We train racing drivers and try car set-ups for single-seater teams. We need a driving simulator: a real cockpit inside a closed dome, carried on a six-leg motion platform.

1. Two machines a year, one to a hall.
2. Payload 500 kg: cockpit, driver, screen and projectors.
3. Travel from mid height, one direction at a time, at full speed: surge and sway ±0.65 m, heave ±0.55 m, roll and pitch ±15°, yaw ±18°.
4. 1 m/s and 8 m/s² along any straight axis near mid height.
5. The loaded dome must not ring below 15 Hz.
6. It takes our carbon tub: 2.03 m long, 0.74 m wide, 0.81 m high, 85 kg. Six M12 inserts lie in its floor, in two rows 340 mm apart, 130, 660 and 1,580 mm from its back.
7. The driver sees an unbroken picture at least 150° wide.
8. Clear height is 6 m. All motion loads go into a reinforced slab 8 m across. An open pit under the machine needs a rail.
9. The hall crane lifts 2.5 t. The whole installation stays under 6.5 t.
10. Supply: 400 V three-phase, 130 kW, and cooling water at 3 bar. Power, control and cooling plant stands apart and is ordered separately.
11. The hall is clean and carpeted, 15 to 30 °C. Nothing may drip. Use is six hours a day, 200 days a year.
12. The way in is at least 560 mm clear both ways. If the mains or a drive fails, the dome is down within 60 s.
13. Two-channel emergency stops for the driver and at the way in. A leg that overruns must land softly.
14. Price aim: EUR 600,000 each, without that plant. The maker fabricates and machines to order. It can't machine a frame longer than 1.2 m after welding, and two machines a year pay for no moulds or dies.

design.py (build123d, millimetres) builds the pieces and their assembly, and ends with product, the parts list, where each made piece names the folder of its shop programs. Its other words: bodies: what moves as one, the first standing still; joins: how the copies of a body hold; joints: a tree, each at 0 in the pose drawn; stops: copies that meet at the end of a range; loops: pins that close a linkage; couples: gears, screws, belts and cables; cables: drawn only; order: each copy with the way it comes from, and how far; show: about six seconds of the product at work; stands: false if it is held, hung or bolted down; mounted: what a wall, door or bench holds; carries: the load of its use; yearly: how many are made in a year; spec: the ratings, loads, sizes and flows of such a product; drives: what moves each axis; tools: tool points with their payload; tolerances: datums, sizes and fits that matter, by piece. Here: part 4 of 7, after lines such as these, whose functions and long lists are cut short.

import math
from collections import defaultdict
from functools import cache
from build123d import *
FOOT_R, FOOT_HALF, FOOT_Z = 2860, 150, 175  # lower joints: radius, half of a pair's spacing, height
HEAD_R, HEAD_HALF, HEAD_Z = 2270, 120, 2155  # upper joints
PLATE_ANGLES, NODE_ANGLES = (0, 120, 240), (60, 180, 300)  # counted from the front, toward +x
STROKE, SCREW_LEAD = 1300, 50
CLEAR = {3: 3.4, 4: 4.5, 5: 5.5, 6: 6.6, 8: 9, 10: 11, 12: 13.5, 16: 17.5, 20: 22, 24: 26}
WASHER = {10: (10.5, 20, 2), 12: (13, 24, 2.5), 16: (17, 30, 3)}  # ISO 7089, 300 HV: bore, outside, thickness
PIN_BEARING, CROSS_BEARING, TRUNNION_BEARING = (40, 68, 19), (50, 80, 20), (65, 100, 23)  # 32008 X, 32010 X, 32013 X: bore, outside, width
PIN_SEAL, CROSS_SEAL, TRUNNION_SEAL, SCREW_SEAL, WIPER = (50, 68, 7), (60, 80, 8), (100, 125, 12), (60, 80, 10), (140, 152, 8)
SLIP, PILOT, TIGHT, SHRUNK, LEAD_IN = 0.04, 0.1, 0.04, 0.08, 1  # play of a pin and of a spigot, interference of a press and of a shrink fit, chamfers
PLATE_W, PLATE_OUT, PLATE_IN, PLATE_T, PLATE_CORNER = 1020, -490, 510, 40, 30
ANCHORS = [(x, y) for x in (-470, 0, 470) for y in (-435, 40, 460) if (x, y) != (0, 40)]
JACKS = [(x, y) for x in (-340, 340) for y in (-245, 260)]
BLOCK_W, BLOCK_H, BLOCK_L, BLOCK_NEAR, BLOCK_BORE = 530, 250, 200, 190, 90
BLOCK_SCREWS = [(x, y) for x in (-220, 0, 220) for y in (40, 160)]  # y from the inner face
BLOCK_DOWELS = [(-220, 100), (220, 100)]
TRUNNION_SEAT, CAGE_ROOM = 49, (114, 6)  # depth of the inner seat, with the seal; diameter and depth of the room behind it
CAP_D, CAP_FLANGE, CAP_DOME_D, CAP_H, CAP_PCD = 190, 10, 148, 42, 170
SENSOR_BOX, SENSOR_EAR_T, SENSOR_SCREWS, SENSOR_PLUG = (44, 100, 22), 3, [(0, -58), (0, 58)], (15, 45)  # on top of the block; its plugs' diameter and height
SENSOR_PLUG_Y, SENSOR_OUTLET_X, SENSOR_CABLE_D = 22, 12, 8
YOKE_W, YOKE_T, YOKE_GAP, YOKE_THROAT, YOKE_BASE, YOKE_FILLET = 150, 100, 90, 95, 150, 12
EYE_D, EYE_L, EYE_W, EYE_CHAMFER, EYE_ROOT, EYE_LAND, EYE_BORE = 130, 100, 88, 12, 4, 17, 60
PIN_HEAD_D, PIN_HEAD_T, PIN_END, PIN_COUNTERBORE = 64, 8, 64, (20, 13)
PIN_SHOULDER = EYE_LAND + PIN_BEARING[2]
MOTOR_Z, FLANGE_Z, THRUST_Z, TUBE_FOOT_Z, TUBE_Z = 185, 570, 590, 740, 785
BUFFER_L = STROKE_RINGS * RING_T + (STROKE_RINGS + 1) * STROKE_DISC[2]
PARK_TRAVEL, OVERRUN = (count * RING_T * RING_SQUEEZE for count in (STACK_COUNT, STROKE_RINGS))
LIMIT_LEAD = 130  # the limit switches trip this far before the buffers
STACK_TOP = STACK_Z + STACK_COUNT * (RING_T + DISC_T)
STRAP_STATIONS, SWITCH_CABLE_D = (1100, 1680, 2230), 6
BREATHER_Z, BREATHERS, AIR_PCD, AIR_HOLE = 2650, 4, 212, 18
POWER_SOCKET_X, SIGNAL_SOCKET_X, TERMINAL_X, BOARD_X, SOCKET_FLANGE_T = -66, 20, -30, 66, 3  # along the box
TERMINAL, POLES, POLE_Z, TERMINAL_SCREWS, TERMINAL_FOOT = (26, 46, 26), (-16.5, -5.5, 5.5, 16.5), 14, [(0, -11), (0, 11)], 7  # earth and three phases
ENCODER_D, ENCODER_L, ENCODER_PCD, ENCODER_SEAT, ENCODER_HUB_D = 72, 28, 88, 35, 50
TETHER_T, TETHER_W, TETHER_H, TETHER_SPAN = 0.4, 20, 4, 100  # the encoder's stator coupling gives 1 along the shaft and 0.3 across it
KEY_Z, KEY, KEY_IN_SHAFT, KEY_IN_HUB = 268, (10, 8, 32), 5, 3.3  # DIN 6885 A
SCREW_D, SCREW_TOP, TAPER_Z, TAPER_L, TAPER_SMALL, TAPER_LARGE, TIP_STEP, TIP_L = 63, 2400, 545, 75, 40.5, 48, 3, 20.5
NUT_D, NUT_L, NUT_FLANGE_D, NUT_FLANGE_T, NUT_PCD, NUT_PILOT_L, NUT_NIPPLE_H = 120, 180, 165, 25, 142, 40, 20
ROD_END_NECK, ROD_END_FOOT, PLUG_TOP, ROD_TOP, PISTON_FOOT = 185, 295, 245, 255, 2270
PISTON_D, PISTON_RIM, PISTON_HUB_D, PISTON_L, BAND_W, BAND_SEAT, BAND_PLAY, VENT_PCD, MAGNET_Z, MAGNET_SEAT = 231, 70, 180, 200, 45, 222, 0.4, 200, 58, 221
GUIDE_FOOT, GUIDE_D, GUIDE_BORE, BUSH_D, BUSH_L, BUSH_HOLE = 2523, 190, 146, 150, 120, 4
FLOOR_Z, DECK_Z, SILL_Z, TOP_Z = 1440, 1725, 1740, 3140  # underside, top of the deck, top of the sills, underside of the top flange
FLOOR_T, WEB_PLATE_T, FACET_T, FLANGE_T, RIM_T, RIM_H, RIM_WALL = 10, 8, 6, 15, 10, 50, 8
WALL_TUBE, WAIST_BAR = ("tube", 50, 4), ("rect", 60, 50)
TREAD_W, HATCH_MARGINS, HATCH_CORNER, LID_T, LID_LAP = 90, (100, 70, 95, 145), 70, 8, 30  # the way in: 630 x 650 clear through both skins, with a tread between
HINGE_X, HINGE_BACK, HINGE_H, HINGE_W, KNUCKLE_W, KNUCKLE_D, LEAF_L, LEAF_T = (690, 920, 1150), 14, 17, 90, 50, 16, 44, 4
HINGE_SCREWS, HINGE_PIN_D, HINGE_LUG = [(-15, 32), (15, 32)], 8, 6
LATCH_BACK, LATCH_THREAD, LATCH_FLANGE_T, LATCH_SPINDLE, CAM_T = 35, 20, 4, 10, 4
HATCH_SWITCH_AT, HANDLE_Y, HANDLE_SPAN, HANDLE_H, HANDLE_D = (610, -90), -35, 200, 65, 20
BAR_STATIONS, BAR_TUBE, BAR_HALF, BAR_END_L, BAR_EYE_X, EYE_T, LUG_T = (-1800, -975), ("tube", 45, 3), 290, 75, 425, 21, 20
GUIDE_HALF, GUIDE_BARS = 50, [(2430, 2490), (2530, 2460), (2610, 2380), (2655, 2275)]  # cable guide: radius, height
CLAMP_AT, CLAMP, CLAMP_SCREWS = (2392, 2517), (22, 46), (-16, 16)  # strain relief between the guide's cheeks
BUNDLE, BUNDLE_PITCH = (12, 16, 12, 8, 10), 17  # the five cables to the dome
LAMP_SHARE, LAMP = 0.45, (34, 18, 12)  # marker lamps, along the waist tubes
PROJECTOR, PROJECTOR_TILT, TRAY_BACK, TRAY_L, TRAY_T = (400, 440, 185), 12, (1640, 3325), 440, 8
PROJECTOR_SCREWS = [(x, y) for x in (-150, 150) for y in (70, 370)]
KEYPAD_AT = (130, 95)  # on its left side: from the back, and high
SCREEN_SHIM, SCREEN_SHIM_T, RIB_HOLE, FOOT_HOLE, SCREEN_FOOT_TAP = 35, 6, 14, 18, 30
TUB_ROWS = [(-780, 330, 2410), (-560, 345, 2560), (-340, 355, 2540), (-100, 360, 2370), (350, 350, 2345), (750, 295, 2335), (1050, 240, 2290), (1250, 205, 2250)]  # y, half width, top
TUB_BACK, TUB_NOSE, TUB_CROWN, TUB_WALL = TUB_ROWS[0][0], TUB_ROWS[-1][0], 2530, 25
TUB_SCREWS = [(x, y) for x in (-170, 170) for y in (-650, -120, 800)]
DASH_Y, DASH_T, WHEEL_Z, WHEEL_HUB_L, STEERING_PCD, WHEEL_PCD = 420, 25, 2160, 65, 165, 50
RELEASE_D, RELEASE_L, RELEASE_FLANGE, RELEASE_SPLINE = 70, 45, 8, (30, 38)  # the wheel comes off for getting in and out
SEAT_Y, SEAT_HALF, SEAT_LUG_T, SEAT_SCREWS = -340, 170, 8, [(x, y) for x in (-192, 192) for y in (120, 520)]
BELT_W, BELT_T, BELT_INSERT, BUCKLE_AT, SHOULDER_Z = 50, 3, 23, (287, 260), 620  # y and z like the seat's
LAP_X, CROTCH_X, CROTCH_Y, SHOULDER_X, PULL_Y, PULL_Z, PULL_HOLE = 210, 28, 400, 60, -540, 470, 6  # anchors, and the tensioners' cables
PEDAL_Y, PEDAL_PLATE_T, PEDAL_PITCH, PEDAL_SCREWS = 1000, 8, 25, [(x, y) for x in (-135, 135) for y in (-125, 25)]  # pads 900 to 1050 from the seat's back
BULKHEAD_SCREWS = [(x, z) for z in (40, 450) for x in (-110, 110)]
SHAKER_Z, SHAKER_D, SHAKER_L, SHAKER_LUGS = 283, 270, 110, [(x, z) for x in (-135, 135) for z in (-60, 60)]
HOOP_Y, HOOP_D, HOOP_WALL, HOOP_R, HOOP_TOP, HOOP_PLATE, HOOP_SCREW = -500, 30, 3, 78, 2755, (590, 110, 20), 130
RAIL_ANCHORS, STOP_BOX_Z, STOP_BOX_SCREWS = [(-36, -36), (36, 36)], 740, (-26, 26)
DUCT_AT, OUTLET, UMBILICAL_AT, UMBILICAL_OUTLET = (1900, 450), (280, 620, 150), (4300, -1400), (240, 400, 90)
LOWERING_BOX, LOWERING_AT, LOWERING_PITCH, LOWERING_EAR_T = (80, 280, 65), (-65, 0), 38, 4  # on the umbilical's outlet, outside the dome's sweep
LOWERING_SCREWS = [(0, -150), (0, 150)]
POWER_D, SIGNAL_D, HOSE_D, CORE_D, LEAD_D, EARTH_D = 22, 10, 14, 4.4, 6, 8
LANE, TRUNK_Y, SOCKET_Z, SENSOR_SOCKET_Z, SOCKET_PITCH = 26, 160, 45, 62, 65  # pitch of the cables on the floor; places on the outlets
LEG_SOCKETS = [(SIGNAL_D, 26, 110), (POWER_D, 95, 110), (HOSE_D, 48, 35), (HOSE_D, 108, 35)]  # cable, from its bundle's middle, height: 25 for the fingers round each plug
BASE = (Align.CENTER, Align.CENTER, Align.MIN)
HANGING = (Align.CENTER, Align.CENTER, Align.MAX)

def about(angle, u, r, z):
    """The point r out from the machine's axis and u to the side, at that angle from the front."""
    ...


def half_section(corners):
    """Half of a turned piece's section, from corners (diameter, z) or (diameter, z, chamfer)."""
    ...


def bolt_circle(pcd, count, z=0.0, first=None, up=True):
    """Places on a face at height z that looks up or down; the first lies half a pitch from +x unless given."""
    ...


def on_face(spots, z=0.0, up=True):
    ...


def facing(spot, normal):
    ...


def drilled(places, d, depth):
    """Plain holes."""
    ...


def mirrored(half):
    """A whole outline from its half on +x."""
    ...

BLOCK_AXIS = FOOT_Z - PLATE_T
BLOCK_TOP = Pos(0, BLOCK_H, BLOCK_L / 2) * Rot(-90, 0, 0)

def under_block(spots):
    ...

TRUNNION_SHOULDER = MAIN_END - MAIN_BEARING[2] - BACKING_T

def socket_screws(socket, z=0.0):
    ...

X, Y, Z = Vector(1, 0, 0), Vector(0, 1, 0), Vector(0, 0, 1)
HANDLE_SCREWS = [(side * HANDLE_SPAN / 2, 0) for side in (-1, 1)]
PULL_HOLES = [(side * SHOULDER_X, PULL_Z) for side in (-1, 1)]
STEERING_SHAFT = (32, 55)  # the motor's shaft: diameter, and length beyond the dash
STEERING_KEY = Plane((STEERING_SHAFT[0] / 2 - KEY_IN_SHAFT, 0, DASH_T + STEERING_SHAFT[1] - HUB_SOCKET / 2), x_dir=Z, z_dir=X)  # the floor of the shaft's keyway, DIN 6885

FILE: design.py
@cache
def make_encoder_tether():
    """A ring on the encoder's face with two cranked leaves, which only keep the case from turning."""
    crank, span = ENCODER_D / 2 + 2, TETHER_SPAN / 2
    with BuildPart() as tether:
        with BuildSketch(Plane.YZ):
            Polygon(*mirrored([(crank + TETHER_T, -TETHER_H), (crank + TETHER_T, -TETHER_T), (span, -TETHER_T), (span, 0), (crank, 0), (crank, TETHER_T - TETHER_H)]), align=None)
        extrude(amount=TETHER_W / 2, both=True)
        with Locations((0, 0, -TETHER_H)):
            Cylinder(ENCODER_D / 2, TETHER_T, align=BASE)
        drilled(on_face([(0, 0)]), ENCODER_HUB_D + 6, TETHER_H)
        drilled(bolt_circle(ENCODER_PCD, 2), CLEAR[4], TETHER_T)
    return tether.part


@cache
def make_flange_connector(socket, cable):
    """A straight socket, whose flange lies on z = 0, with its mated plug."""
    hole, flange, pitch, screw = socket
    with BuildPart() as connector:
        with BuildSketch():
            RectangleRounded(flange, flange, (flange - pitch) / 2)
        extrude(amount=SOCKET_FLANGE_T)
        Cylinder(hole / 2 - 0.25, 6, align=HANGING)
        Cylinder(0.8 * cable + 2, plug_length(cable), align=BASE)
        with Locations((0, 0, 20)):
            Cylinder(cable + 2, cable, align=BASE)
        drilled(socket_screws(socket, SOCKET_FLANGE_T), CLEAR[screw], SOCKET_FLANGE_T)
        drilled(on_face([(0, 0)], plug_length(cable)), cable + 1, 20)
    return connector.part


@cache
def make_terminal_block():
    """The wires go in along x, and are clamped from above."""
    with BuildPart() as block:
        Box(*TERMINAL, align=BASE)
        drilled([facing((side * TERMINAL[0] / 2, y, POLE_Z), X * side) for side in (-1, 1) for y in POLES], CORE_D + 1, 8)
        drilled(on_face([(x, y) for x in (-8, 8) for y in POLES], TERMINAL[2]), 6, 5)
        drilled(on_face(TERMINAL_SCREWS, TERMINAL[2]), 6.5, TERMINAL[2] - TERMINAL_FOOT)
        drilled(on_face(TERMINAL_SCREWS, TERMINAL_FOOT), CLEAR[3], TERMINAL_FOOT)
    return block.part


@cache
def make_cable_gland():
    with BuildPart() as gland:
        revolve(half_section([(6.5, -8), (12, -8), (12, 5.5), (16.7, 5.5), (16.7, 17), (12, 22), (6.5, 22)]))
        with BuildSketch():
            RegularPolygon(7.5, 6, major_radius=False)
            Circle(3.25, mode=Mode.SUBTRACT)
        extrude(amount=3.5)
    return gland.part


@cache
def make_supply_gland():
    with BuildPart() as gland:
        revolve(half_section([(BUNDLE[0], -8), (20, -8), (20, 7), (24, 7), (24, 20), (18, 26), (BUNDLE[0], 26)]))
        with BuildSketch():
            RegularPolygon(12, 6, major_radius=False)
            Circle(BUNDLE[0] / 2, mode=Mode.SUBTRACT)
        extrude(amount=5)
    return gland.part


@cache
def make_hose_fitting():
    with BuildPart() as fitting:
        revolve(half_section([(7, -10), (12, -10), (12, 0), (22, 0, 1), (22, 30, 2), (14.5, 30), (14.5, 14), (7, 14)]))
    return fitting.part


@cache
def make_breather():
    """The disc in its hexagon is porous."""
    with BuildPart() as breather:
        revolve(half_section([(0, -12), (24, -12), (24, 10, 1), (0, 10)]))
        with BuildSketch():
            RegularPolygon(13.5, 6, major_radius=False)
        extrude(amount=8)
        drilled(on_face([(0, 0)], -12, up=False), AIR_HOLE, 19)
    return breather.part


@cache
def make_barrel_switch(length):
    """M12 x 1 barrel with its lock nut, which bears on z = 0."""
    with BuildPart() as switch:
        revolve(half_section([(0, -length), (12, -length), (12, 0), (19, 0), (19, 4), (12, 4), (12, 24), (14, 24), (14, 44, 2), (0, 44)]))
    return switch.part


@cache
def make_end_switch():
    with BuildPart() as switch:
        Box(40, 14, 12, align=BASE)
    return switch.part


@cache
def make_sensor_box():
    """Gathers the switch cables of two legs, whose plugs stand on it, core for core into one cable."""
    with BuildPart() as box:
        with BuildSketch():
            RectangleRounded(*SENSOR_BOX[:2], 6)
        extrude(amount=SENSOR_BOX[2])
        with BuildSketch():
            SlotCenterPoint((0, 0), SENSOR_SCREWS[1], 14)
        extrude(amount=SENSOR_EAR_T)
        with Locations(*on_face([(0, -SENSOR_PLUG_Y), (0, SENSOR_PLUG_Y)], SENSOR_BOX[2])):
            Cylinder(SENSOR_PLUG[0] / 2, SENSOR_PLUG[1], align=BASE)
        drilled(on_face(SENSOR_SCREWS, SENSOR_EAR_T), CLEAR[4], SENSOR_EAR_T)
    return box.part


@cache
def make_cable_strap(d):
    """Lies round a leg of that diameter and the switch cable, which runs on its -x side."""
    r, over = d / 2, SWITCH_CABLE_D / 2 + 1
    lean = math.acos((r - over) / (r + over))
    on_tube, on_cable = (-r * math.cos(lean), r * math.sin(lean)), (-r - over - over * math.cos(lean), over * math.sin(lean))
    with BuildPart() as strap:
        with BuildSketch() as inside:
            with BuildLine():
                ThreePointArc(on_tube, (r, 0), (on_tube[0], -on_tube[1]))
                ThreePointArc(on_cable, (-r - 2 * over, 0), (on_cable[0], -on_cable[1]))
                Line(on_tube, on_cable)
                Line((on_tube[0], -on_tube[1]), (on_cable[0], -on_cable[1]))
            make_face()
            hole = inside.face()
            offset(amount=1.5)
            add(hole, mode=Mode.SUBTRACT)
        extrude(amount=6, both=True)
    return strap.part


def tub_section(y, half, top, wall=0.0):
    """Full at the keel, narrower and rounder at the shoulders."""
    with BuildSketch(Plane.XZ.offset(-y)) as section:
        Polygon(*mirrored([(half + 10 - wall, DECK_Z + (wall or -60)), (0.88 * half - wall, top - wall)]), align=None)
        corners = section.vertices().group_by(Axis.Y)
        fillet(corners[0], 30)
        fillet(section.vertices().group_by(Axis.Y)[-1], 0.45 * half - wall)
    return section.sketch


DASH_PLANE = Plane((0, DASH_Y, WHEEL_Z), x_dir=X, z_dir=-Y)
SEAT_FRAME, PEDAL_FRAME = (Pos(0, y, DECK_Z + TUB_WALL) for y in (SEAT_Y, PEDAL_Y))
BACK_WALL_Y = TUB_BACK + TUB_WALL - SEAT_Y
FLOOR_ANCHORS = on_face([(side * x, y) for side in (-1, 1) for x, y in ((LAP_X, BUCKLE_AT[0]), (CROTCH_X, CROTCH_Y))])
WALL_ANCHORS = [facing((side * SHOULDER_X, BACK_WALL_Y, SHOULDER_Z - BELT_W / 2), Y) for side in (-1, 1)]
BELT_INSERTS = [SEAT_FRAME * anchor for anchor in FLOOR_ANCHORS + WALL_ANCHORS]  # the car's own hard points, 15 kN each
FLOOR_INSERTS = [frame * spot for frame, spots in ((SEAT_FRAME, SEAT_SCREWS), (PEDAL_FRAME, PEDAL_SCREWS)) for spot in on_face(spots)]
TUB_INSERTS = on_face(TUB_SCREWS, DECK_Z, up=False) + [facing((x, TUB_BACK, DECK_Z + z), -Y) for x, z in BULKHEAD_SCREWS] + on_face([(x, HOOP_Y) for x in (-HOOP_SCREW, HOOP_SCREW)], TUB_CROWN)
STOP_BUTTON_AT, STOP_PANEL_T = (170, 40), 5  # on the dash, which is recessed from behind


@cache
def make_tub():
    """Carbon monocoque of the race car, in the machine's coordinates: cockpit opening, dash and nose bulkheads, threaded inserts."""
    with BuildPart() as tub:
        loft([tub_section(*row) for row in TUB_ROWS])
        split(bisect_by=Plane.XY.offset(DECK_Z))
        split(bisect_by=Plane.XY.offset(TUB_CROWN), keep=Keep.BOTTOM)
        with BuildPart(mode=Mode.SUBTRACT):
            loft([tub_section(y, half, top, TUB_WALL) for y, half, top in TUB_ROWS])
            split(bisect_by=Plane.XY.offset(TUB_CROWN - TUB_WALL), keep=Keep.BOTTOM)
            for y, thickness in ((TUB_BACK, TUB_WALL), (DASH_Y, DASH_T), (TUB_NOSE - TUB_WALL, TUB_WALL)):
                with Locations((0, y, WHEEL_Z - 110 if y == DASH_Y else 0)):
                    Box(1000, thickness, 3000, align=(Align.CENTER, Align.MIN, Align.MIN), mode=Mode.SUBTRACT)
        with BuildSketch(Plane.XY.offset(WHEEL_Z + 60)), Locations((0, DASH_Y)):
            RectangleRounded(500, DASH_Y + 380, 120, align=(Align.CENTER, Align.MAX))
        extrude(amount=500, mode=Mode.SUBTRACT)
        drilled(TUB_INSERTS, 12, TUB_WALL)
        drilled([DASH_PLANE.location], 60, DASH_T)
        drilled([DASH_PLANE.location * hole for hole in bolt_circle(STEERING_PCD, 4)], CLEAR[10], DASH_T)
        drilled([DASH_PLANE.location * Pos(*STOP_BUTTON_AT)], 22.3, DASH_T)
        drilled([DASH_PLANE.location * on_face([STOP_BUTTON_AT], -DASH_T, up=False)[0]], 48, DASH_T - STOP_PANEL_T)
        drilled([facing((0, TUB_NOSE, WHEEL_Z - 80), Y)], 220, TUB_WALL + 1)
        drilled(BELT_INSERTS, 12, BELT_INSERT)
        drilled(FLOOR_INSERTS, 8, 20)
        drilled([facing((x, TUB_BACK, DECK_Z + z), -Y) for x, z in PULL_HOLES], PULL_HOLE, TUB_WALL)
    return tub.part


@cache
def make_seat():
    """Padded shell on two side walls with four lugs; y and z from the tub's floor under the driver's back."""
    with BuildPart() as seat:
        with BuildSketch(Plane.YZ) as side:
            Polygon((0, 0), (620, 0), (620, 150), (560, 160), (330, 45), (250, 60), (70, 560), (0, 560), align=None)
            fillet([v for v in side.vertices() if v.Y > 0], 25)
        extrude(amount=SEAT_HALF, both=True)
        extrude(side.sketch.moved(Pos(0, -15, -22)), SEAT_HALF - 10, both=True, mode=Mode.SUBTRACT)
        with BuildSketch(), Locations((0, CROTCH_Y)):
            RectangleRounded(130, 100, 10)
        extrude(amount=150, mode=Mode.SUBTRACT)
        with BuildSketch(), Locations(*[(x - math.copysign(6, x), y) for x, y in SEAT_SCREWS]):
            RectangleRounded(44, 60, 5)
        extrude(amount=SEAT_LUG_T)
        drilled(on_face(SEAT_SCREWS, SEAT_LUG_T), CLEAR[8], SEAT_LUG_T)
    return seat.part


def belt_section(plane, *corners):
    with BuildSketch(plane) as section:
        with BuildLine():
            Polyline(*corners)
            offset(amount=BELT_T / 2)
        make_face()
    return section.sketch


@cache
def make_harness():
    (y, z), flat, tab = BUCKLE_AT, BELT_T / 2, BELT_W / 2
    with BuildPart() as harness:
        extrude(belt_section(Plane.XZ.offset(-y), *mirrored([(LAP_X + tab, flat), (LAP_X - tab, flat), (LAP_X - tab, 120), (100, z)])), tab, both=True)
        for side in (-1, 1):
            extrude(belt_section(Plane.YZ.offset(side * CROTCH_X), (y, z), (y + 45, z), (CROTCH_Y - tab, 150), (CROTCH_Y - tab, flat), (CROTCH_Y + tab, flat)), tab, both=True)
            extrude(belt_section(Plane.YZ.offset(side * SHOULDER_X), (y, z), (y, z + 100), (215, 560), (140, SHOULDER_Z), (BACK_WALL_Y + flat, SHOULDER_Z), (BACK_WALL_Y + flat, SHOULDER_Z - BELT_W)), tab, both=True)
        with Locations((0, y, z)):
            Cylinder(32, 20)
        drilled([anchor * Pos(0, 0, BELT_T) for anchor in FLOOR_ANCHORS + WALL_ANCHORS], CLEAR[12], BELT_T)
    return harness.part


@cache
def make_pedal_box():
    """Throttle and brake with their sensors, on a heel plate whose rows of holes set them for the driver's legs."""
    with BuildPart() as box:
        with BuildSketch(), Locations((0, -2 * PEDAL_PITCH)):
            RectangleRounded(300, 340, 15)
            with GridLocations(2 * PEDAL_SCREWS[-1][0], PEDAL_PITCH, 2, 13):
                Circle(CLEAR[8] / 2, mode=Mode.SUBTRACT)
        extrude(amount=PEDAL_PLATE_T)
        Box(220, 60, 90, align=(Align.CENTER, Align.MAX, Align.MIN))
        with Locations(*[Pos(x, -40, 60) * Rot(22, 0, 0) for x in (-65, 65)]):
            Box(24, 16, 190, align=BASE)
            with Locations((0, -10, 170)):
                Box(75, 10, 100)
    return box.part


@cache
def make_release_spline():
    """Its splines and contacts are left off"""
    with BuildPart() as spline:
        revolve(half_section([(0, 0), (RELEASE_D, 0), (RELEASE_D, RELEASE_FLANGE, 1), (RELEASE_SPLINE[0], RELEASE_FLANGE), (*RELEASE_SPLINE, 2), (0, RELEASE_SPLINE[1])]))
        drilled(bolt_circle(WHEEL_PCD, 3, RELEASE_FLANGE), CLEAR[6], RELEASE_FLANGE)
    return spline.part


@cache
def make_release_collar():
    mouth, bore = RELEASE_FLANGE + 7, RELEASE_SPLINE[0] + SLIP
    with BuildPart() as collar:
        revolve(half_section([(bore, mouth, LEAD_IN), (RELEASE_D + 10, mouth, 1), (RELEASE_D + 10, mouth + 6, 1), (RELEASE_D, mouth + 6), (RELEASE_D, RELEASE_L, 1), (0, RELEASE_L),
                              (0, RELEASE_SPLINE[1]), (bore, RELEASE_SPLINE[1])]))
        drilled(bolt_circle(WHEEL_PCD, 3, RELEASE_L), 6, 14)
    return collar.part


def hinge_screws(side, z):
    return on_face([(x, side * y) for x, y in HINGE_SCREWS], z + LEAF_T - HINGE_H)


@cache
def make_deck_leaf():
    """The hinge's axis lies along x. The ridge between its knuckles stops the lid upright."""
    with BuildPart() as leaf:
        with BuildSketch(Plane.YZ):
            Circle(KNUCKLE_D / 2)
            Rectangle(KNUCKLE_D, HINGE_H, align=(Align.CENTER, Align.MAX))
        extrude(amount=HINGE_W / 2, both=True)
        Box(KNUCKLE_W + 2 * PILOT, KNUCKLE_D, 2 * HINGE_H, mode=Mode.SUBTRACT)
        Cylinder(HINGE_PIN_D / 2, HINGE_W, rotation=(0, 90, 0))
        with Locations((0, KNUCKLE_D / 2, -HINGE_H)):
            Box(HINGE_W, LEAF_L + KNUCKLE_D / 2, LEAF_T, align=(Align.CENTER, Align.MAX, Align.MIN))
            Box(HINGE_W, (KNUCKLE_D - HINGE_LUG) / 2, LID_T - 0.5, align=(Align.CENTER, Align.MAX, Align.MIN))
        drilled(hinge_screws(-1, 0), CLEAR[5], LEAF_T)
    return leaf.part


@cache
def make_lid_leaf():
    with BuildPart() as leaf:
        with BuildSketch(Plane.YZ):
            Circle(KNUCKLE_D / 2)
            Rectangle(HINGE_H - LEAF_T - 1, HINGE_LUG, align=(Align.MAX, Align.CENTER))
            with Locations((0, LID_T - HINGE_H)):
                Rectangle(LEAF_L, LEAF_T, align=(Align.MIN, Align.MIN))
            Circle((HINGE_PIN_D + SLIP) / 2, mode=Mode.SUBTRACT)
        extrude(amount=KNUCKLE_W / 2, both=True)
        drilled(hinge_screws(1, LID_T), CLEAR[5], LEAF_T)
    return leaf.part


CAM_Z = -LID_T - FLOOR_T


@cache
def make_latch_housing():
    """Its flange lies on z = 0; the peg stops the handle both ways."""
    with BuildPart() as housing:
        revolve(half_section([(LATCH_SPINDLE + PILOT, CAM_Z + PILOT), (LATCH_THREAD, CAM_Z + PILOT, LEAD_IN), (LATCH_THREAD, 0), (34, 0), (34, LATCH_FLANGE_T, 1), (LATCH_SPINDLE + PILOT, LATCH_FLANGE_T)]))
        with Locations((-LATCH_SPINDLE / 2, -LATCH_SPINDLE / 2, LATCH_FLANGE_T)):
            Box(6, 6, 4, align=(Align.MAX, Align.MAX, Align.MIN))
    return housing.part


@cache
def make_latch_handle():
    with BuildPart() as handle:
        with BuildSketch(Plane.XY.offset(LATCH_FLANGE_T)):
            SlotOverall(70, LATCH_SPINDLE, rotation=90)
        extrude(amount=14)
        with BuildSketch(Plane.XY.offset(LATCH_FLANGE_T)):
            Circle((LATCH_SPINDLE - SLIP) / 2)
        extrude(amount=CAM_Z - CAM_T - LATCH_FLANGE_T)
    return handle.part


@cache
def make_latch_cam():
    """Its tongue reaches under the deck, and its wing opens the hatch from the ladder. The square and screw that hold it on the spindle are left off"""
    with BuildPart() as cam:
        with BuildSketch(Plane.XY.offset(CAM_Z)):
            SlotCenterPoint((0, 22), (0, 0), 20)
        extrude(amount=-CAM_T)
        drilled(on_face([(0, 0)], CAM_Z), LATCH_SPINDLE - SLIP, CAM_T)
        with BuildSketch(Plane.XY.offset(CAM_Z - CAM_T)):
            SlotOverall(60, 12, rotation=90)
        extrude(amount=-18)
    return cam.part


@cache
def make_grab_handle():
    with BuildPart() as handle:
        with BuildLine(Plane.XZ):
            FilletPolyline(*mirrored([(HANDLE_SPAN / 2, 0), (HANDLE_SPAN / 2, HANDLE_H)]), radius=25)
        with BuildSketch(), Locations(HANDLE_SCREWS[1]):
            Circle(HANDLE_D / 2)
        sweep()
        drilled(on_face(HANDLE_SCREWS, up=False), 8, 20)
    return handle.part


@cache
def make_screen_shim():
    """Its slot opens toward +x, so that leaves go in or out with the screw only slackened."""
    with BuildPart() as shim:
        with BuildSketch():
            RectangleRounded(SCREEN_SHIM, SCREEN_SHIM, 3)
            SlotCenterPoint((SCREEN_SHIM / 2, 0), (0, 0), CLEAR[10], mode=Mode.SUBTRACT)
        extrude(amount=SCREEN_SHIM_T)
    return shim.part


@cache
def make_marker_lamp():
    """Its saddle lies on a wall tube along x, whose flank is at z = 0."""
    radius = WALL_TUBE[1] / 2
    with BuildPart() as lamp:
        with BuildSketch(Plane.XY.offset(-3)):
            RectangleRounded(*LAMP[:2], 4)
        extrude(amount=LAMP[2] + 3)
        revolve(half_section([(0, 0), (12, 0), (12, LAMP[2] + 6, 3), (0, LAMP[2] + 6)]))
        with Locations((0, 0, -radius)):
            Cylinder(radius, LAMP[0], rotation=(0, 90, 0), mode=Mode.SUBTRACT)
    return lamp.part


@cache
def make_steering_motor():
    """Its flange lies on z = 0."""
    with BuildPart() as motor:
        with BuildSketch():
            RectangleRounded(142, 142, 12)
        extrude(amount=-260)
        drilled(on_face([(0, 0)]), STEERING_SHAFT[0] + 0.1, 120)
        drilled(bolt_circle(STEERING_PCD, 4), 10, 24)
    return motor.part


@cache
def make_steering_shaft():
    end = DASH_T + STEERING_SHAFT[1]
    with BuildPart() as shaft:
        revolve(half_section([(0, -119.9), (STEERING_SHAFT[0] - SLIP, -119.9), (STEERING_SHAFT[0] - SLIP, end, LEAD_IN), (0, end)]))
        with BuildSketch(STEERING_KEY):
            SlotOverall(KEY[2], KEY[0])
        extrude(amount=KEY[1], mode=Mode.SUBTRACT)
    return shaft.part


@cache
def make_steering_wheel():
    with BuildPart() as wheel:
        with BuildSketch():
            RectangleRounded(280, 170, 55)
            with Locations((-88, 0), (88, 0)):
                SlotOverall(105, 42, rotation=90, mode=Mode.SUBTRACT)
        extrude(amount=28)
        fillet(wheel.edges().filter_by(Plane.XY), 9)
        with Locations((0, 58, 28)):
            Box(100, 36, 3, align=BASE)
        drilled(bolt_circle(WHEEL_PCD, 3, 28), CLEAR[6], 28)
    return wheel.part


@cache
def make_stop_button():
    """Mushroom head on z = 0, for a 22.3 panel hole."""
    with BuildPart() as button:
        revolve(half_section([(0, -55), (22, -55), (22, 0), (30, 0), (30, 14), (40, 14), (40, 28, 5), (0, 28)]))
    return button.part


@cache
def make_stop_box():
    with BuildPart() as box:
        with BuildSketch():
            RectangleRounded(72, 72, 8)
        extrude(amount=60)
        drilled(on_face([(0, 0)], 60), 22, 56)
        drilled(on_face([(0, y) for y in STOP_BOX_SCREWS], up=False), 5, 14)
    return box.part

@cache
def make_shaker():
    with BuildPart() as shaker:
        revolve(half_section([(0, 0), (SHAKER_D, 0), (SHAKER_D, SHAKER_L - 20, 6), (SHAKER_D - 40, SHAKER_L - 20), (SHAKER_D - 60, SHAKER_L, 4), (0, SHAKER_L)]))
        with Locations(*SHAKER_LUGS):
            Cylinder(17, 10, align=BASE)
        with Locations((0, 0, SHAKER_L)):
            Box(150, 115, 12, mode=Mode.SUBTRACT)
        drilled(on_face(SHAKER_LUGS, 10), CLEAR[8], 10)
    return shaker.part


@cache
def make_belt_tensioner():
    """Stands along y, on a foot with one screw."""
    with BuildPart() as tensioner:
        Box(50, 50, 10, align=BASE)
        with Locations(Pos(0, 15, 28) * Rot(-90, 0, 0)):
            Cylinder(19, 70, align=BASE)
            with Locations((0, 0, 70)):
                Cylinder(24, 105, align=BASE)
        drilled(on_face([(0, 0)], 10), CLEAR[8], 10)
    return tensioner.part


@cache
def make_projector():
    """Stands on z = 0, its louvred back at y = 0."""
    width, depth, height = PROJECTOR
    with BuildPart() as projector:
        Box(width, depth, height, align=(Align.CENTER, Align.MIN, Align.MIN))
        fillet(projector.edges().filter_by(Axis.Y), 14)
        with Locations(*[(0, 0, z) for z in range(30, height - 20, 18)]):
            Box(width - 50, 12, 8, mode=Mode.SUBTRACT)
        with Locations(facing((0, depth, height / 2), Y)):
            Cylinder(58, 90, align=BASE)
        drilled([facing((0, depth + 90, height / 2), Y)], 96, 8)
        keypad = Plane((-width / 2, KEYPAD_AT[0], KEYPAD_AT[1]), x_dir=-Y, z_dir=-X)
        with BuildSketch(keypad), Locations((0, 38)):  # display
            RectangleRounded(75, 24, 3)
        extrude(amount=-2, mode=Mode.SUBTRACT)
        with BuildSketch(keypad):  # cursor pad and keys
            with Locations((-15, -5)):
                Circle(18)
            with Locations((40, -10)), GridLocations(18, 18, 3, 2):
                Circle(5)
        extrude(amount=2)
        drilled(on_face(PROJECTOR_SCREWS, up=False), 8, 20)
    return projector.part


@cache
def make_case(width, height, depth, pitch, size, cone=0):
    """A bought unit that is screwed on from behind, at z = 0."""
    with BuildPart() as case:
        with BuildSketch():
            RectangleRounded(width, height, 10)
        extrude(amount=depth)
        drilled(on_face([(-pitch / 2, 0), (pitch / 2, 0)], up=False), size, 20)
        if cone:
            with Locations((0, 0, depth)):
                Cone(cone / 5, cone / 2, 25, align=HANGING, mode=Mode.SUBTRACT)
    return case.part


@cache
def make_rod_end_bearing():
    """The eye's bolt lies along z, and its shank points to -x."""
    with BuildPart() as end:
        Cylinder(21, 15)
        Cylinder(11, EYE_T)
        with Locations(facing((0, 0, 0), -X)):
            Cylinder(8, BAR_EYE_X - BAR_HALF - BAR_END_L + 28, align=BASE)
        Cylinder(8.05, EYE_T, mode=Mode.SUBTRACT)
    return end.part


@cache
def make_tube_plug(section):
    """Ribbed insert for a square tube, whose end lies on z = 0."""
    width, height, wall, radius = section[1:]
    with BuildPart() as plug:
        with BuildSketch():
            RectangleRounded(width, height, radius)
        extrude(amount=3)
        with BuildSketch():
            RectangleRounded(width - 2 * wall + SHRUNK, height - 2 * wall + SHRUNK, radius - wall + SHRUNK / 2)
        extrude(amount=-14)
    return plug.part


CLAMP_HOLES = [facing((side * GUIDE_HALF, 0, z), X * side) for side in (1, -1) for z in CLAMP_SCREWS]


@cache
def make_cable_clamp():
    """The cables run along y."""
    with BuildPart() as clamp:
        Box(2 * GUIDE_HALF, *CLAMP)
        for k, d in enumerate(BUNDLE):
            drilled([facing((BUNDLE_PITCH * (k - 2), CLAMP[0] / 2, 0), Y)], d, CLAMP[0])
        drilled(CLAMP_HOLES, 6, 15)
    return clamp.part


@cache
def make_eye_bolt():
    with BuildPart() as bolt:
        revolve(half_section([(0, -13), (8, -13, 0.6), (8, 0), (20, 0), (16, 6), (0, 6)]))
        with Locations(facing((0, 0, 18), Y)):
            Torus(14, 4)
    return bolt.part


@cache
def make_cable_lug():
    """Its barrel points along +x."""
    with BuildPart() as lug:
        with BuildSketch(), Locations((4, 0)):
            SlotOverall(24, 16)
        extrude(amount=2)
        with Locations(facing((12, 0, 4.5), X)):
            Cylinder(4.2, 16, align=BASE)
        drilled(on_face([(0, 0)], 2), 8.4, 2)
    return lug.part


def outlet_socket(size, normal, left, z):
    """A place on a side of an outlet; left is counted from the side's middle, as the cable comes."""
    return facing(normal * abs(normal.dot(Vector(size))) / 2 + normal.cross(Z) * left + Z * z, normal)


def plug_length(d):
    return 3 * d + 35


TRUNK_SIDES = {0: (-Y, 0), 120: (-X, TRUNK_Y), 240: (-X, -TRUNK_Y)}
OUTLET_SOCKETS = {(angle, side, k): (d, outlet_socket(OUTLET, normal, middle - side * across, z))
                  for angle, (normal, middle) in TRUNK_SIDES.items() for side in (1, -1) for k, (d, across, z) in enumerate(LEG_SOCKETS)}
OUTLET_SOCKETS.update(stop=(LEAD_D, outlet_socket(OUTLET, -X, 0, 70)), earth=(EARTH_D, outlet_socket(OUTLET, X, 0, SOCKET_Z)))
OUTLET_SOCKETS.update({(angle, "switches"): (SENSOR_CABLE_D, outlet_socket(OUTLET, normal, middle, SENSOR_SOCKET_Z)) for angle, (normal, middle) in TRUNK_SIDES.items()})
UMBILICAL_SOCKETS = {k: (d, outlet_socket(UMBILICAL_OUTLET, -X, SOCKET_PITCH * (k - 2), SOCKET_Z)) for k, d in enumerate(BUNDLE)}
UMBILICAL_SOCKETS.update(lowering=(SIGNAL_D, outlet_socket(UMBILICAL_OUTLET, -Y, -SOCKET_PITCH, SOCKET_Z)))
LOWERING_INSERTS = [Pos(*LOWERING_AT) * spot for spot in on_face(LOWERING_SCREWS, UMBILICAL_OUTLET[2])]


def outlet_box(size, sockets):
    """With its mated plugs, each sized to its cable: a motor's M40 has a ring of 50, a leg's M23 one of 26."""
    with BuildPart() as outlet:
        with BuildSketch():
            RectangleRounded(*size[:2], 10)
        extrude(amount=size[2])
        chamfer(outlet.edges().group_by(Axis.Z)[-1], 6)
        for d, place in sockets.values():
            with Locations(place):
                Cylinder(d + 3, d + 12, align=BASE)
                Cylinder(0.8 * d + 2, plug_length(d), align=BASE)
            drilled([place * Pos(0, 0, plug_length(d))], d + 1, 20)
    return outlet.part


@cache
def make_outlet():
    return outlet_box(OUTLET, OUTLET_SOCKETS)


@cache
def make_umbilical_outlet():
    with BuildPart() as outlet:
        add(outlet_box(UMBILICAL_OUTLET, UMBILICAL_SOCKETS))
        drilled(LOWERING_INSERTS, 5, 12)
    return outlet.part


@cache
def make_lowering_station():
    """A key switch, and a shrouded button for each leg."""
    with BuildPart() as station:
        with BuildSketch():
            RectangleRounded(*LOWERING_BOX[:2], 8)
        extrude(amount=LOWERING_BOX[2])
        with BuildSketch():
            SlotCenterPoint((0, 0), LOWERING_SCREWS[1], 20)
        extrude(amount=LOWERING_EAR_T)
        key, *buttons = on_face([(0, LOWERING_PITCH * k) for k in range(-3, 4)], LOWERING_BOX[2] + 12)
        with Locations(key, *buttons):
            Cylinder(15, 12, align=HANGING)
        drilled(buttons, 24, 3)
        with Locations(key):
            Box(22, 2.5, 24, align=BASE)
        drilled(on_face(LOWERING_SCREWS, LOWERING_EAR_T), CLEAR[5], LOWERING_EAR_T)
    return station.part


# ================================================================ where each copy stands, what holds it, and the order of assembly
# Screws are class 10.9 and go in with medium threadlocker, but for those on toothed washers, which bond the frame to earth. Faces that are bolted together stay bare.
# On washers in machined aluminium: M10 55 N m (32 kN, 146 MPa under the washer), M12 95 N m (46 kN, 150 MPa).
# In the dome's weldments, which yield at 100 MPa beside a seam: M10 30 N m (18 kN, 82 MPa, under half of what strips 15 of thread), M12 55 N m (27 kN, 87 MPa).
# Heads that bear straight on aluminium, at 200 MPa: M6 9 N m, M8 19 N m, M12 45 N m.
# The joints' bearings are packed with grease, and their tight cones go on warm at the bench: nothing is pressed on site.
# Floor plates are lifted by eye bolts in their levelling holes, legs by slings round motor and collar, the dome by slings through its nodes' windows.
places, bodies, joins, order = defaultdict(list), {"ground": []}, [], []
joints, loops, couples, stops, drives, cables, mounted = [], [], [], [], [], [], []
UP, DOWN = Vector(0, 0, 1), Vector(0, 0, -1)
FLIP, ALONG_X = Rot(180, 0, 0), Plane.YZ.location


def fit(piece, body, *where):
    """Places copies of a piece on a body, and gives their names."""
    names = [f"{piece}-{len(places[piece]) + k + 1}" for k in range(len(where))]
    places[piece] += where
    bodies.setdefault(body, []).extend(names)
    return names


def place_of(name):
    piece, _, number = name.rpartition("-")
    return places[piece][int(number) - 1]


def axis_of(place, name="z"):
    return getattr(Plane(place), name + "_dir")


def put(steps, names, way=None, travel=300):
    steps.append({"put": names} if way is None else {"put": names, "from": list(way), "travel": travel})
    return names


def put_by(steps, names, *moves):
    """moves: straight ones, from the piece's place outward."""
    steps.append({"put": names, "path": [list(move) for move in moves]})
    return names


def group(name, steps):
    order.append({"group": name, "steps": steps})
    return ["@" + name]


def join(kind, these, those):
    joins.extend([a, b, kind] for a in these for b in those)


def screw_in(steps, kind, body, frame, spots, travel=150):
    """Screws that point the same way go in together, along their axis."""
    names = fit(kind, body, *(frame * spot for spot in spots))
    return put(steps, names, axis_of(frame * spots[0]), travel)


def press_in(steps, piece, body, place, seat, way, travel=150, kind="press"):
    names = put(steps, fit(piece, body, place), way, travel)
    join(kind, names, seat)
    return names


def bearing(steps, name, outer_body, inner_body, place, seat, way, travel=150):
    """Both rings go into the seat together; gives the inner one."""
    outer, inner = fit(name + " outer ring", outer_body, place), fit(name + " inner ring", inner_body, place)
    put(steps, outer + inner, way, travel)
    join("press", outer, seat)
    return inner


def screw_on_washer(steps, kind, size, body, frame, spots, travel=150):
    """The washer keeps a fully tightened head under 250 MPa on aluminium."""
    screw_in(steps, f"Washer M{size}", body, frame, spots, travel)
    return screw_in(steps, kind, body, frame, [spot * at(WASHER[size][2]) for spot in spots], travel)


def each_in(steps, kind, body, frame, spots, travel=60):
    """Screws, pins or nipples that point different ways."""
    return [name for spot in spots for name in screw_in(steps, kind, body, frame, [spot], travel)]


def at(z):
    return Pos(0, 0, z)


def hinge(name, on, moves, spot, axis, **more):
    joints.append({"name": name, "type": "hinge", "on": on, "moves": moves, "at": list(spot), "axis": list(axis), **more})


LEGS = [(angle, side) for angle in PLATE_ANGLES for side in (1, -1)]
FEET = [about(angle, side * FOOT_HALF, FOOT_R, FOOT_Z) for angle, side in LEGS]
HEADS = [about(angle + 60 * side, -side * HEAD_HALF, HEAD_R, HEAD_Z) for angle, side in LEGS]
LEG_L = (HEADS[0] - FEET[0]).length
PARKED = STACK_TOP - (LEG_L - ROD_END_FOOT)
EXTENDED = GUIDE_FOOT - BUFFER_L - (LEG_L - PISTON_FOOT + PISTON_L)
MAGNET_STATION = LEG_L - PISTON_FOOT + (MAGNET_Z + PISTON_RIM) / 2
END_SWITCH_STATIONS = [round(MAGNET_STATION + stroke) for stroke in (PARKED + LIMIT_LEAD, EXTENDED - LIMIT_LEAD)]
assert round(EXTENDED - PARKED) == STROKE
assert TUBE_FOOT_Z < LEG_L - PISTON_FOOT - NUT_FLANGE_T + PARKED - PARK_TRAVEL and LEG_L - PISTON_FOOT + NUT_L + EXTENDED + OVERRUN < SCREW_TOP  # the nut stays on the thread


def leg_ends(n):
    """The frames of a leg's cylinder and rod: z along the leg, x along the pin at that end."""
    (angle, side), foot, head = LEGS[n - 1], FEET[n - 1], HEADS[n - 1]
    up = (head - foot).normalized()
    return [Plane(spot, x_dir=side * up.cross(about(a, 0, 1, 0)), z_dir=up).location for spot, a in ((foot, angle), (head, angle + 60 * side))]


def fit_eye(steps, piece, body, yoke_body, yoke_frame, eye_frame):
    """A trunnion or cross, with the bearings, spacer and seals of the pin in its eye."""
    eye, pin_frame = put(steps, fit(piece, body, eye_frame)), yoke_frame * ALONG_X
    for side in (pin_frame, pin_frame * FLIP):
        bearing(steps, "Pin bearing", body, yoke_body, side * at(EYE_LAND), eye, axis_of(side))
        press_in(steps, "Pin seal", body, side * at(EYE_W / 2 - PIN_SEAL[2]), eye, axis_of(side))
        if side is pin_frame:
            put(steps, fit("Pin spacer", yoke_body, pin_frame), -axis_of(side), 150)
    return eye


def fit_pin(steps, body, yoke_frame):
    """Pin and screw go in from the leg's upper side at the foot, and from its lower side at the head."""
    pin_frame = yoke_frame * ALONG_X
    put(steps, fit("Pivot pin", body, pin_frame), -axis_of(pin_frame), 150)
    screw_in(steps, "Pin shim", body, pin_frame, [at(PIN_SHOULDER)], 45)
    screw_in(steps, "Pivot sleeve", body, pin_frame, [at(0)], 45)
    screw_in(steps, "Screw M12x150", body, pin_frame, on_face([(0, 0)], PIN_COUNTERBORE[1] - PIN_HEAD_T - YOKE_W / 2, up=False), 170)


def fit_trunnion(steps, n, bore, block):
    """Builds a trunnion into its block at the bench. The seal is threaded on before the cone, and driven home with a split sleeve."""
    body, leg, outward, face, sub = f"trunnion {n}", leg_ends(n)[0], axis_of(bore), bore * at(BLOCK_L), []
    eye_frame = Plane(leg.position, x_dir=axis_of(leg, "x"), z_dir=outward).location
    main, outer = bore * at(TRUNNION_SEAT) * FLIP, face * at(-TRUNNION_BEARING[2])
    press_in(steps, "Main bearing outer ring", "ground", main, block, -outward)
    press_in(steps, "Trunnion bearing outer ring", "ground", outer, block, outward)
    trunnion = fit_eye(sub, "Trunnion", body, f"cylinder {n}", leg, eye_frame)
    press_in(sub, "Trunnion seal", "ground", bore * at(TRUNNION_SEAL[2]) * FLIP, block, outward, 250)
    screw_in(sub, "Backing ring", body, eye_frame, [at(TRUNNION_SHOULDER)], 250)
    press_in(sub, "Main bearing inner ring", body, main, trunnion, outward, 250)
    put(steps, group(body, sub), -outward, 300)
    press_in(steps, "Trunnion bearing inner ring", body, outer, trunnion, outward)
    screw_in(steps, "Lock nut M65", body, face, [at(0)])
    screw_in(steps, "Block cap", "ground", face, [at(0)])
    screw_in(steps, "Screw M8x25", "ground", face, bolt_circle(CAP_PCD, 3, CAP_FLANGE, first=90))


def fit_floor_plate(angle):
    steps, frame = [], Rot(0, 0, angle) * Pos(0, -FOOT_R, 0)
    block_frame = frame * Plane((0, -BLOCK_NEAR, PLATE_T), x_dir=(1, 0, 0), z_dir=(0, -1, 0)).location
    plate = put(steps, fit("Floor plate", "ground", frame))
    dowels = screw_in(steps, "Dowel 16x50", "ground", frame, on_face(under_block(BLOCK_DOWELS), PLATE_T - 25))
    block = put(steps, fit("Bearing block", "ground", block_frame), UP)
    join("press", dowels, plate)
    screw_in(steps, "Countersunk screw M20x70", "ground", frame, on_face(under_block(BLOCK_SCREWS), up=False))
    for side in (1, -1):
        fit_trunnion(steps, LEGS.index((angle, side)) + 1, block_frame * Pos(side * FOOT_HALF, BLOCK_AXIS), block)
    screw_in(steps, "Sensor box", "ground", block_frame, [BLOCK_TOP])
    screw_in(steps, "Screw M4x10", "ground", block_frame * BLOCK_TOP, on_face(SENSOR_SCREWS, SENSOR_EAR_T))
    screw_in(steps, "Levelling screw", "ground", frame, on_face(JACKS, 60))
    put(order, group(f"floor plate {angle}", steps), UP)
    mounted.extend(plate + screw_in(order, "Anchor", "ground", frame, on_face(ANCHORS, PLATE_T)))
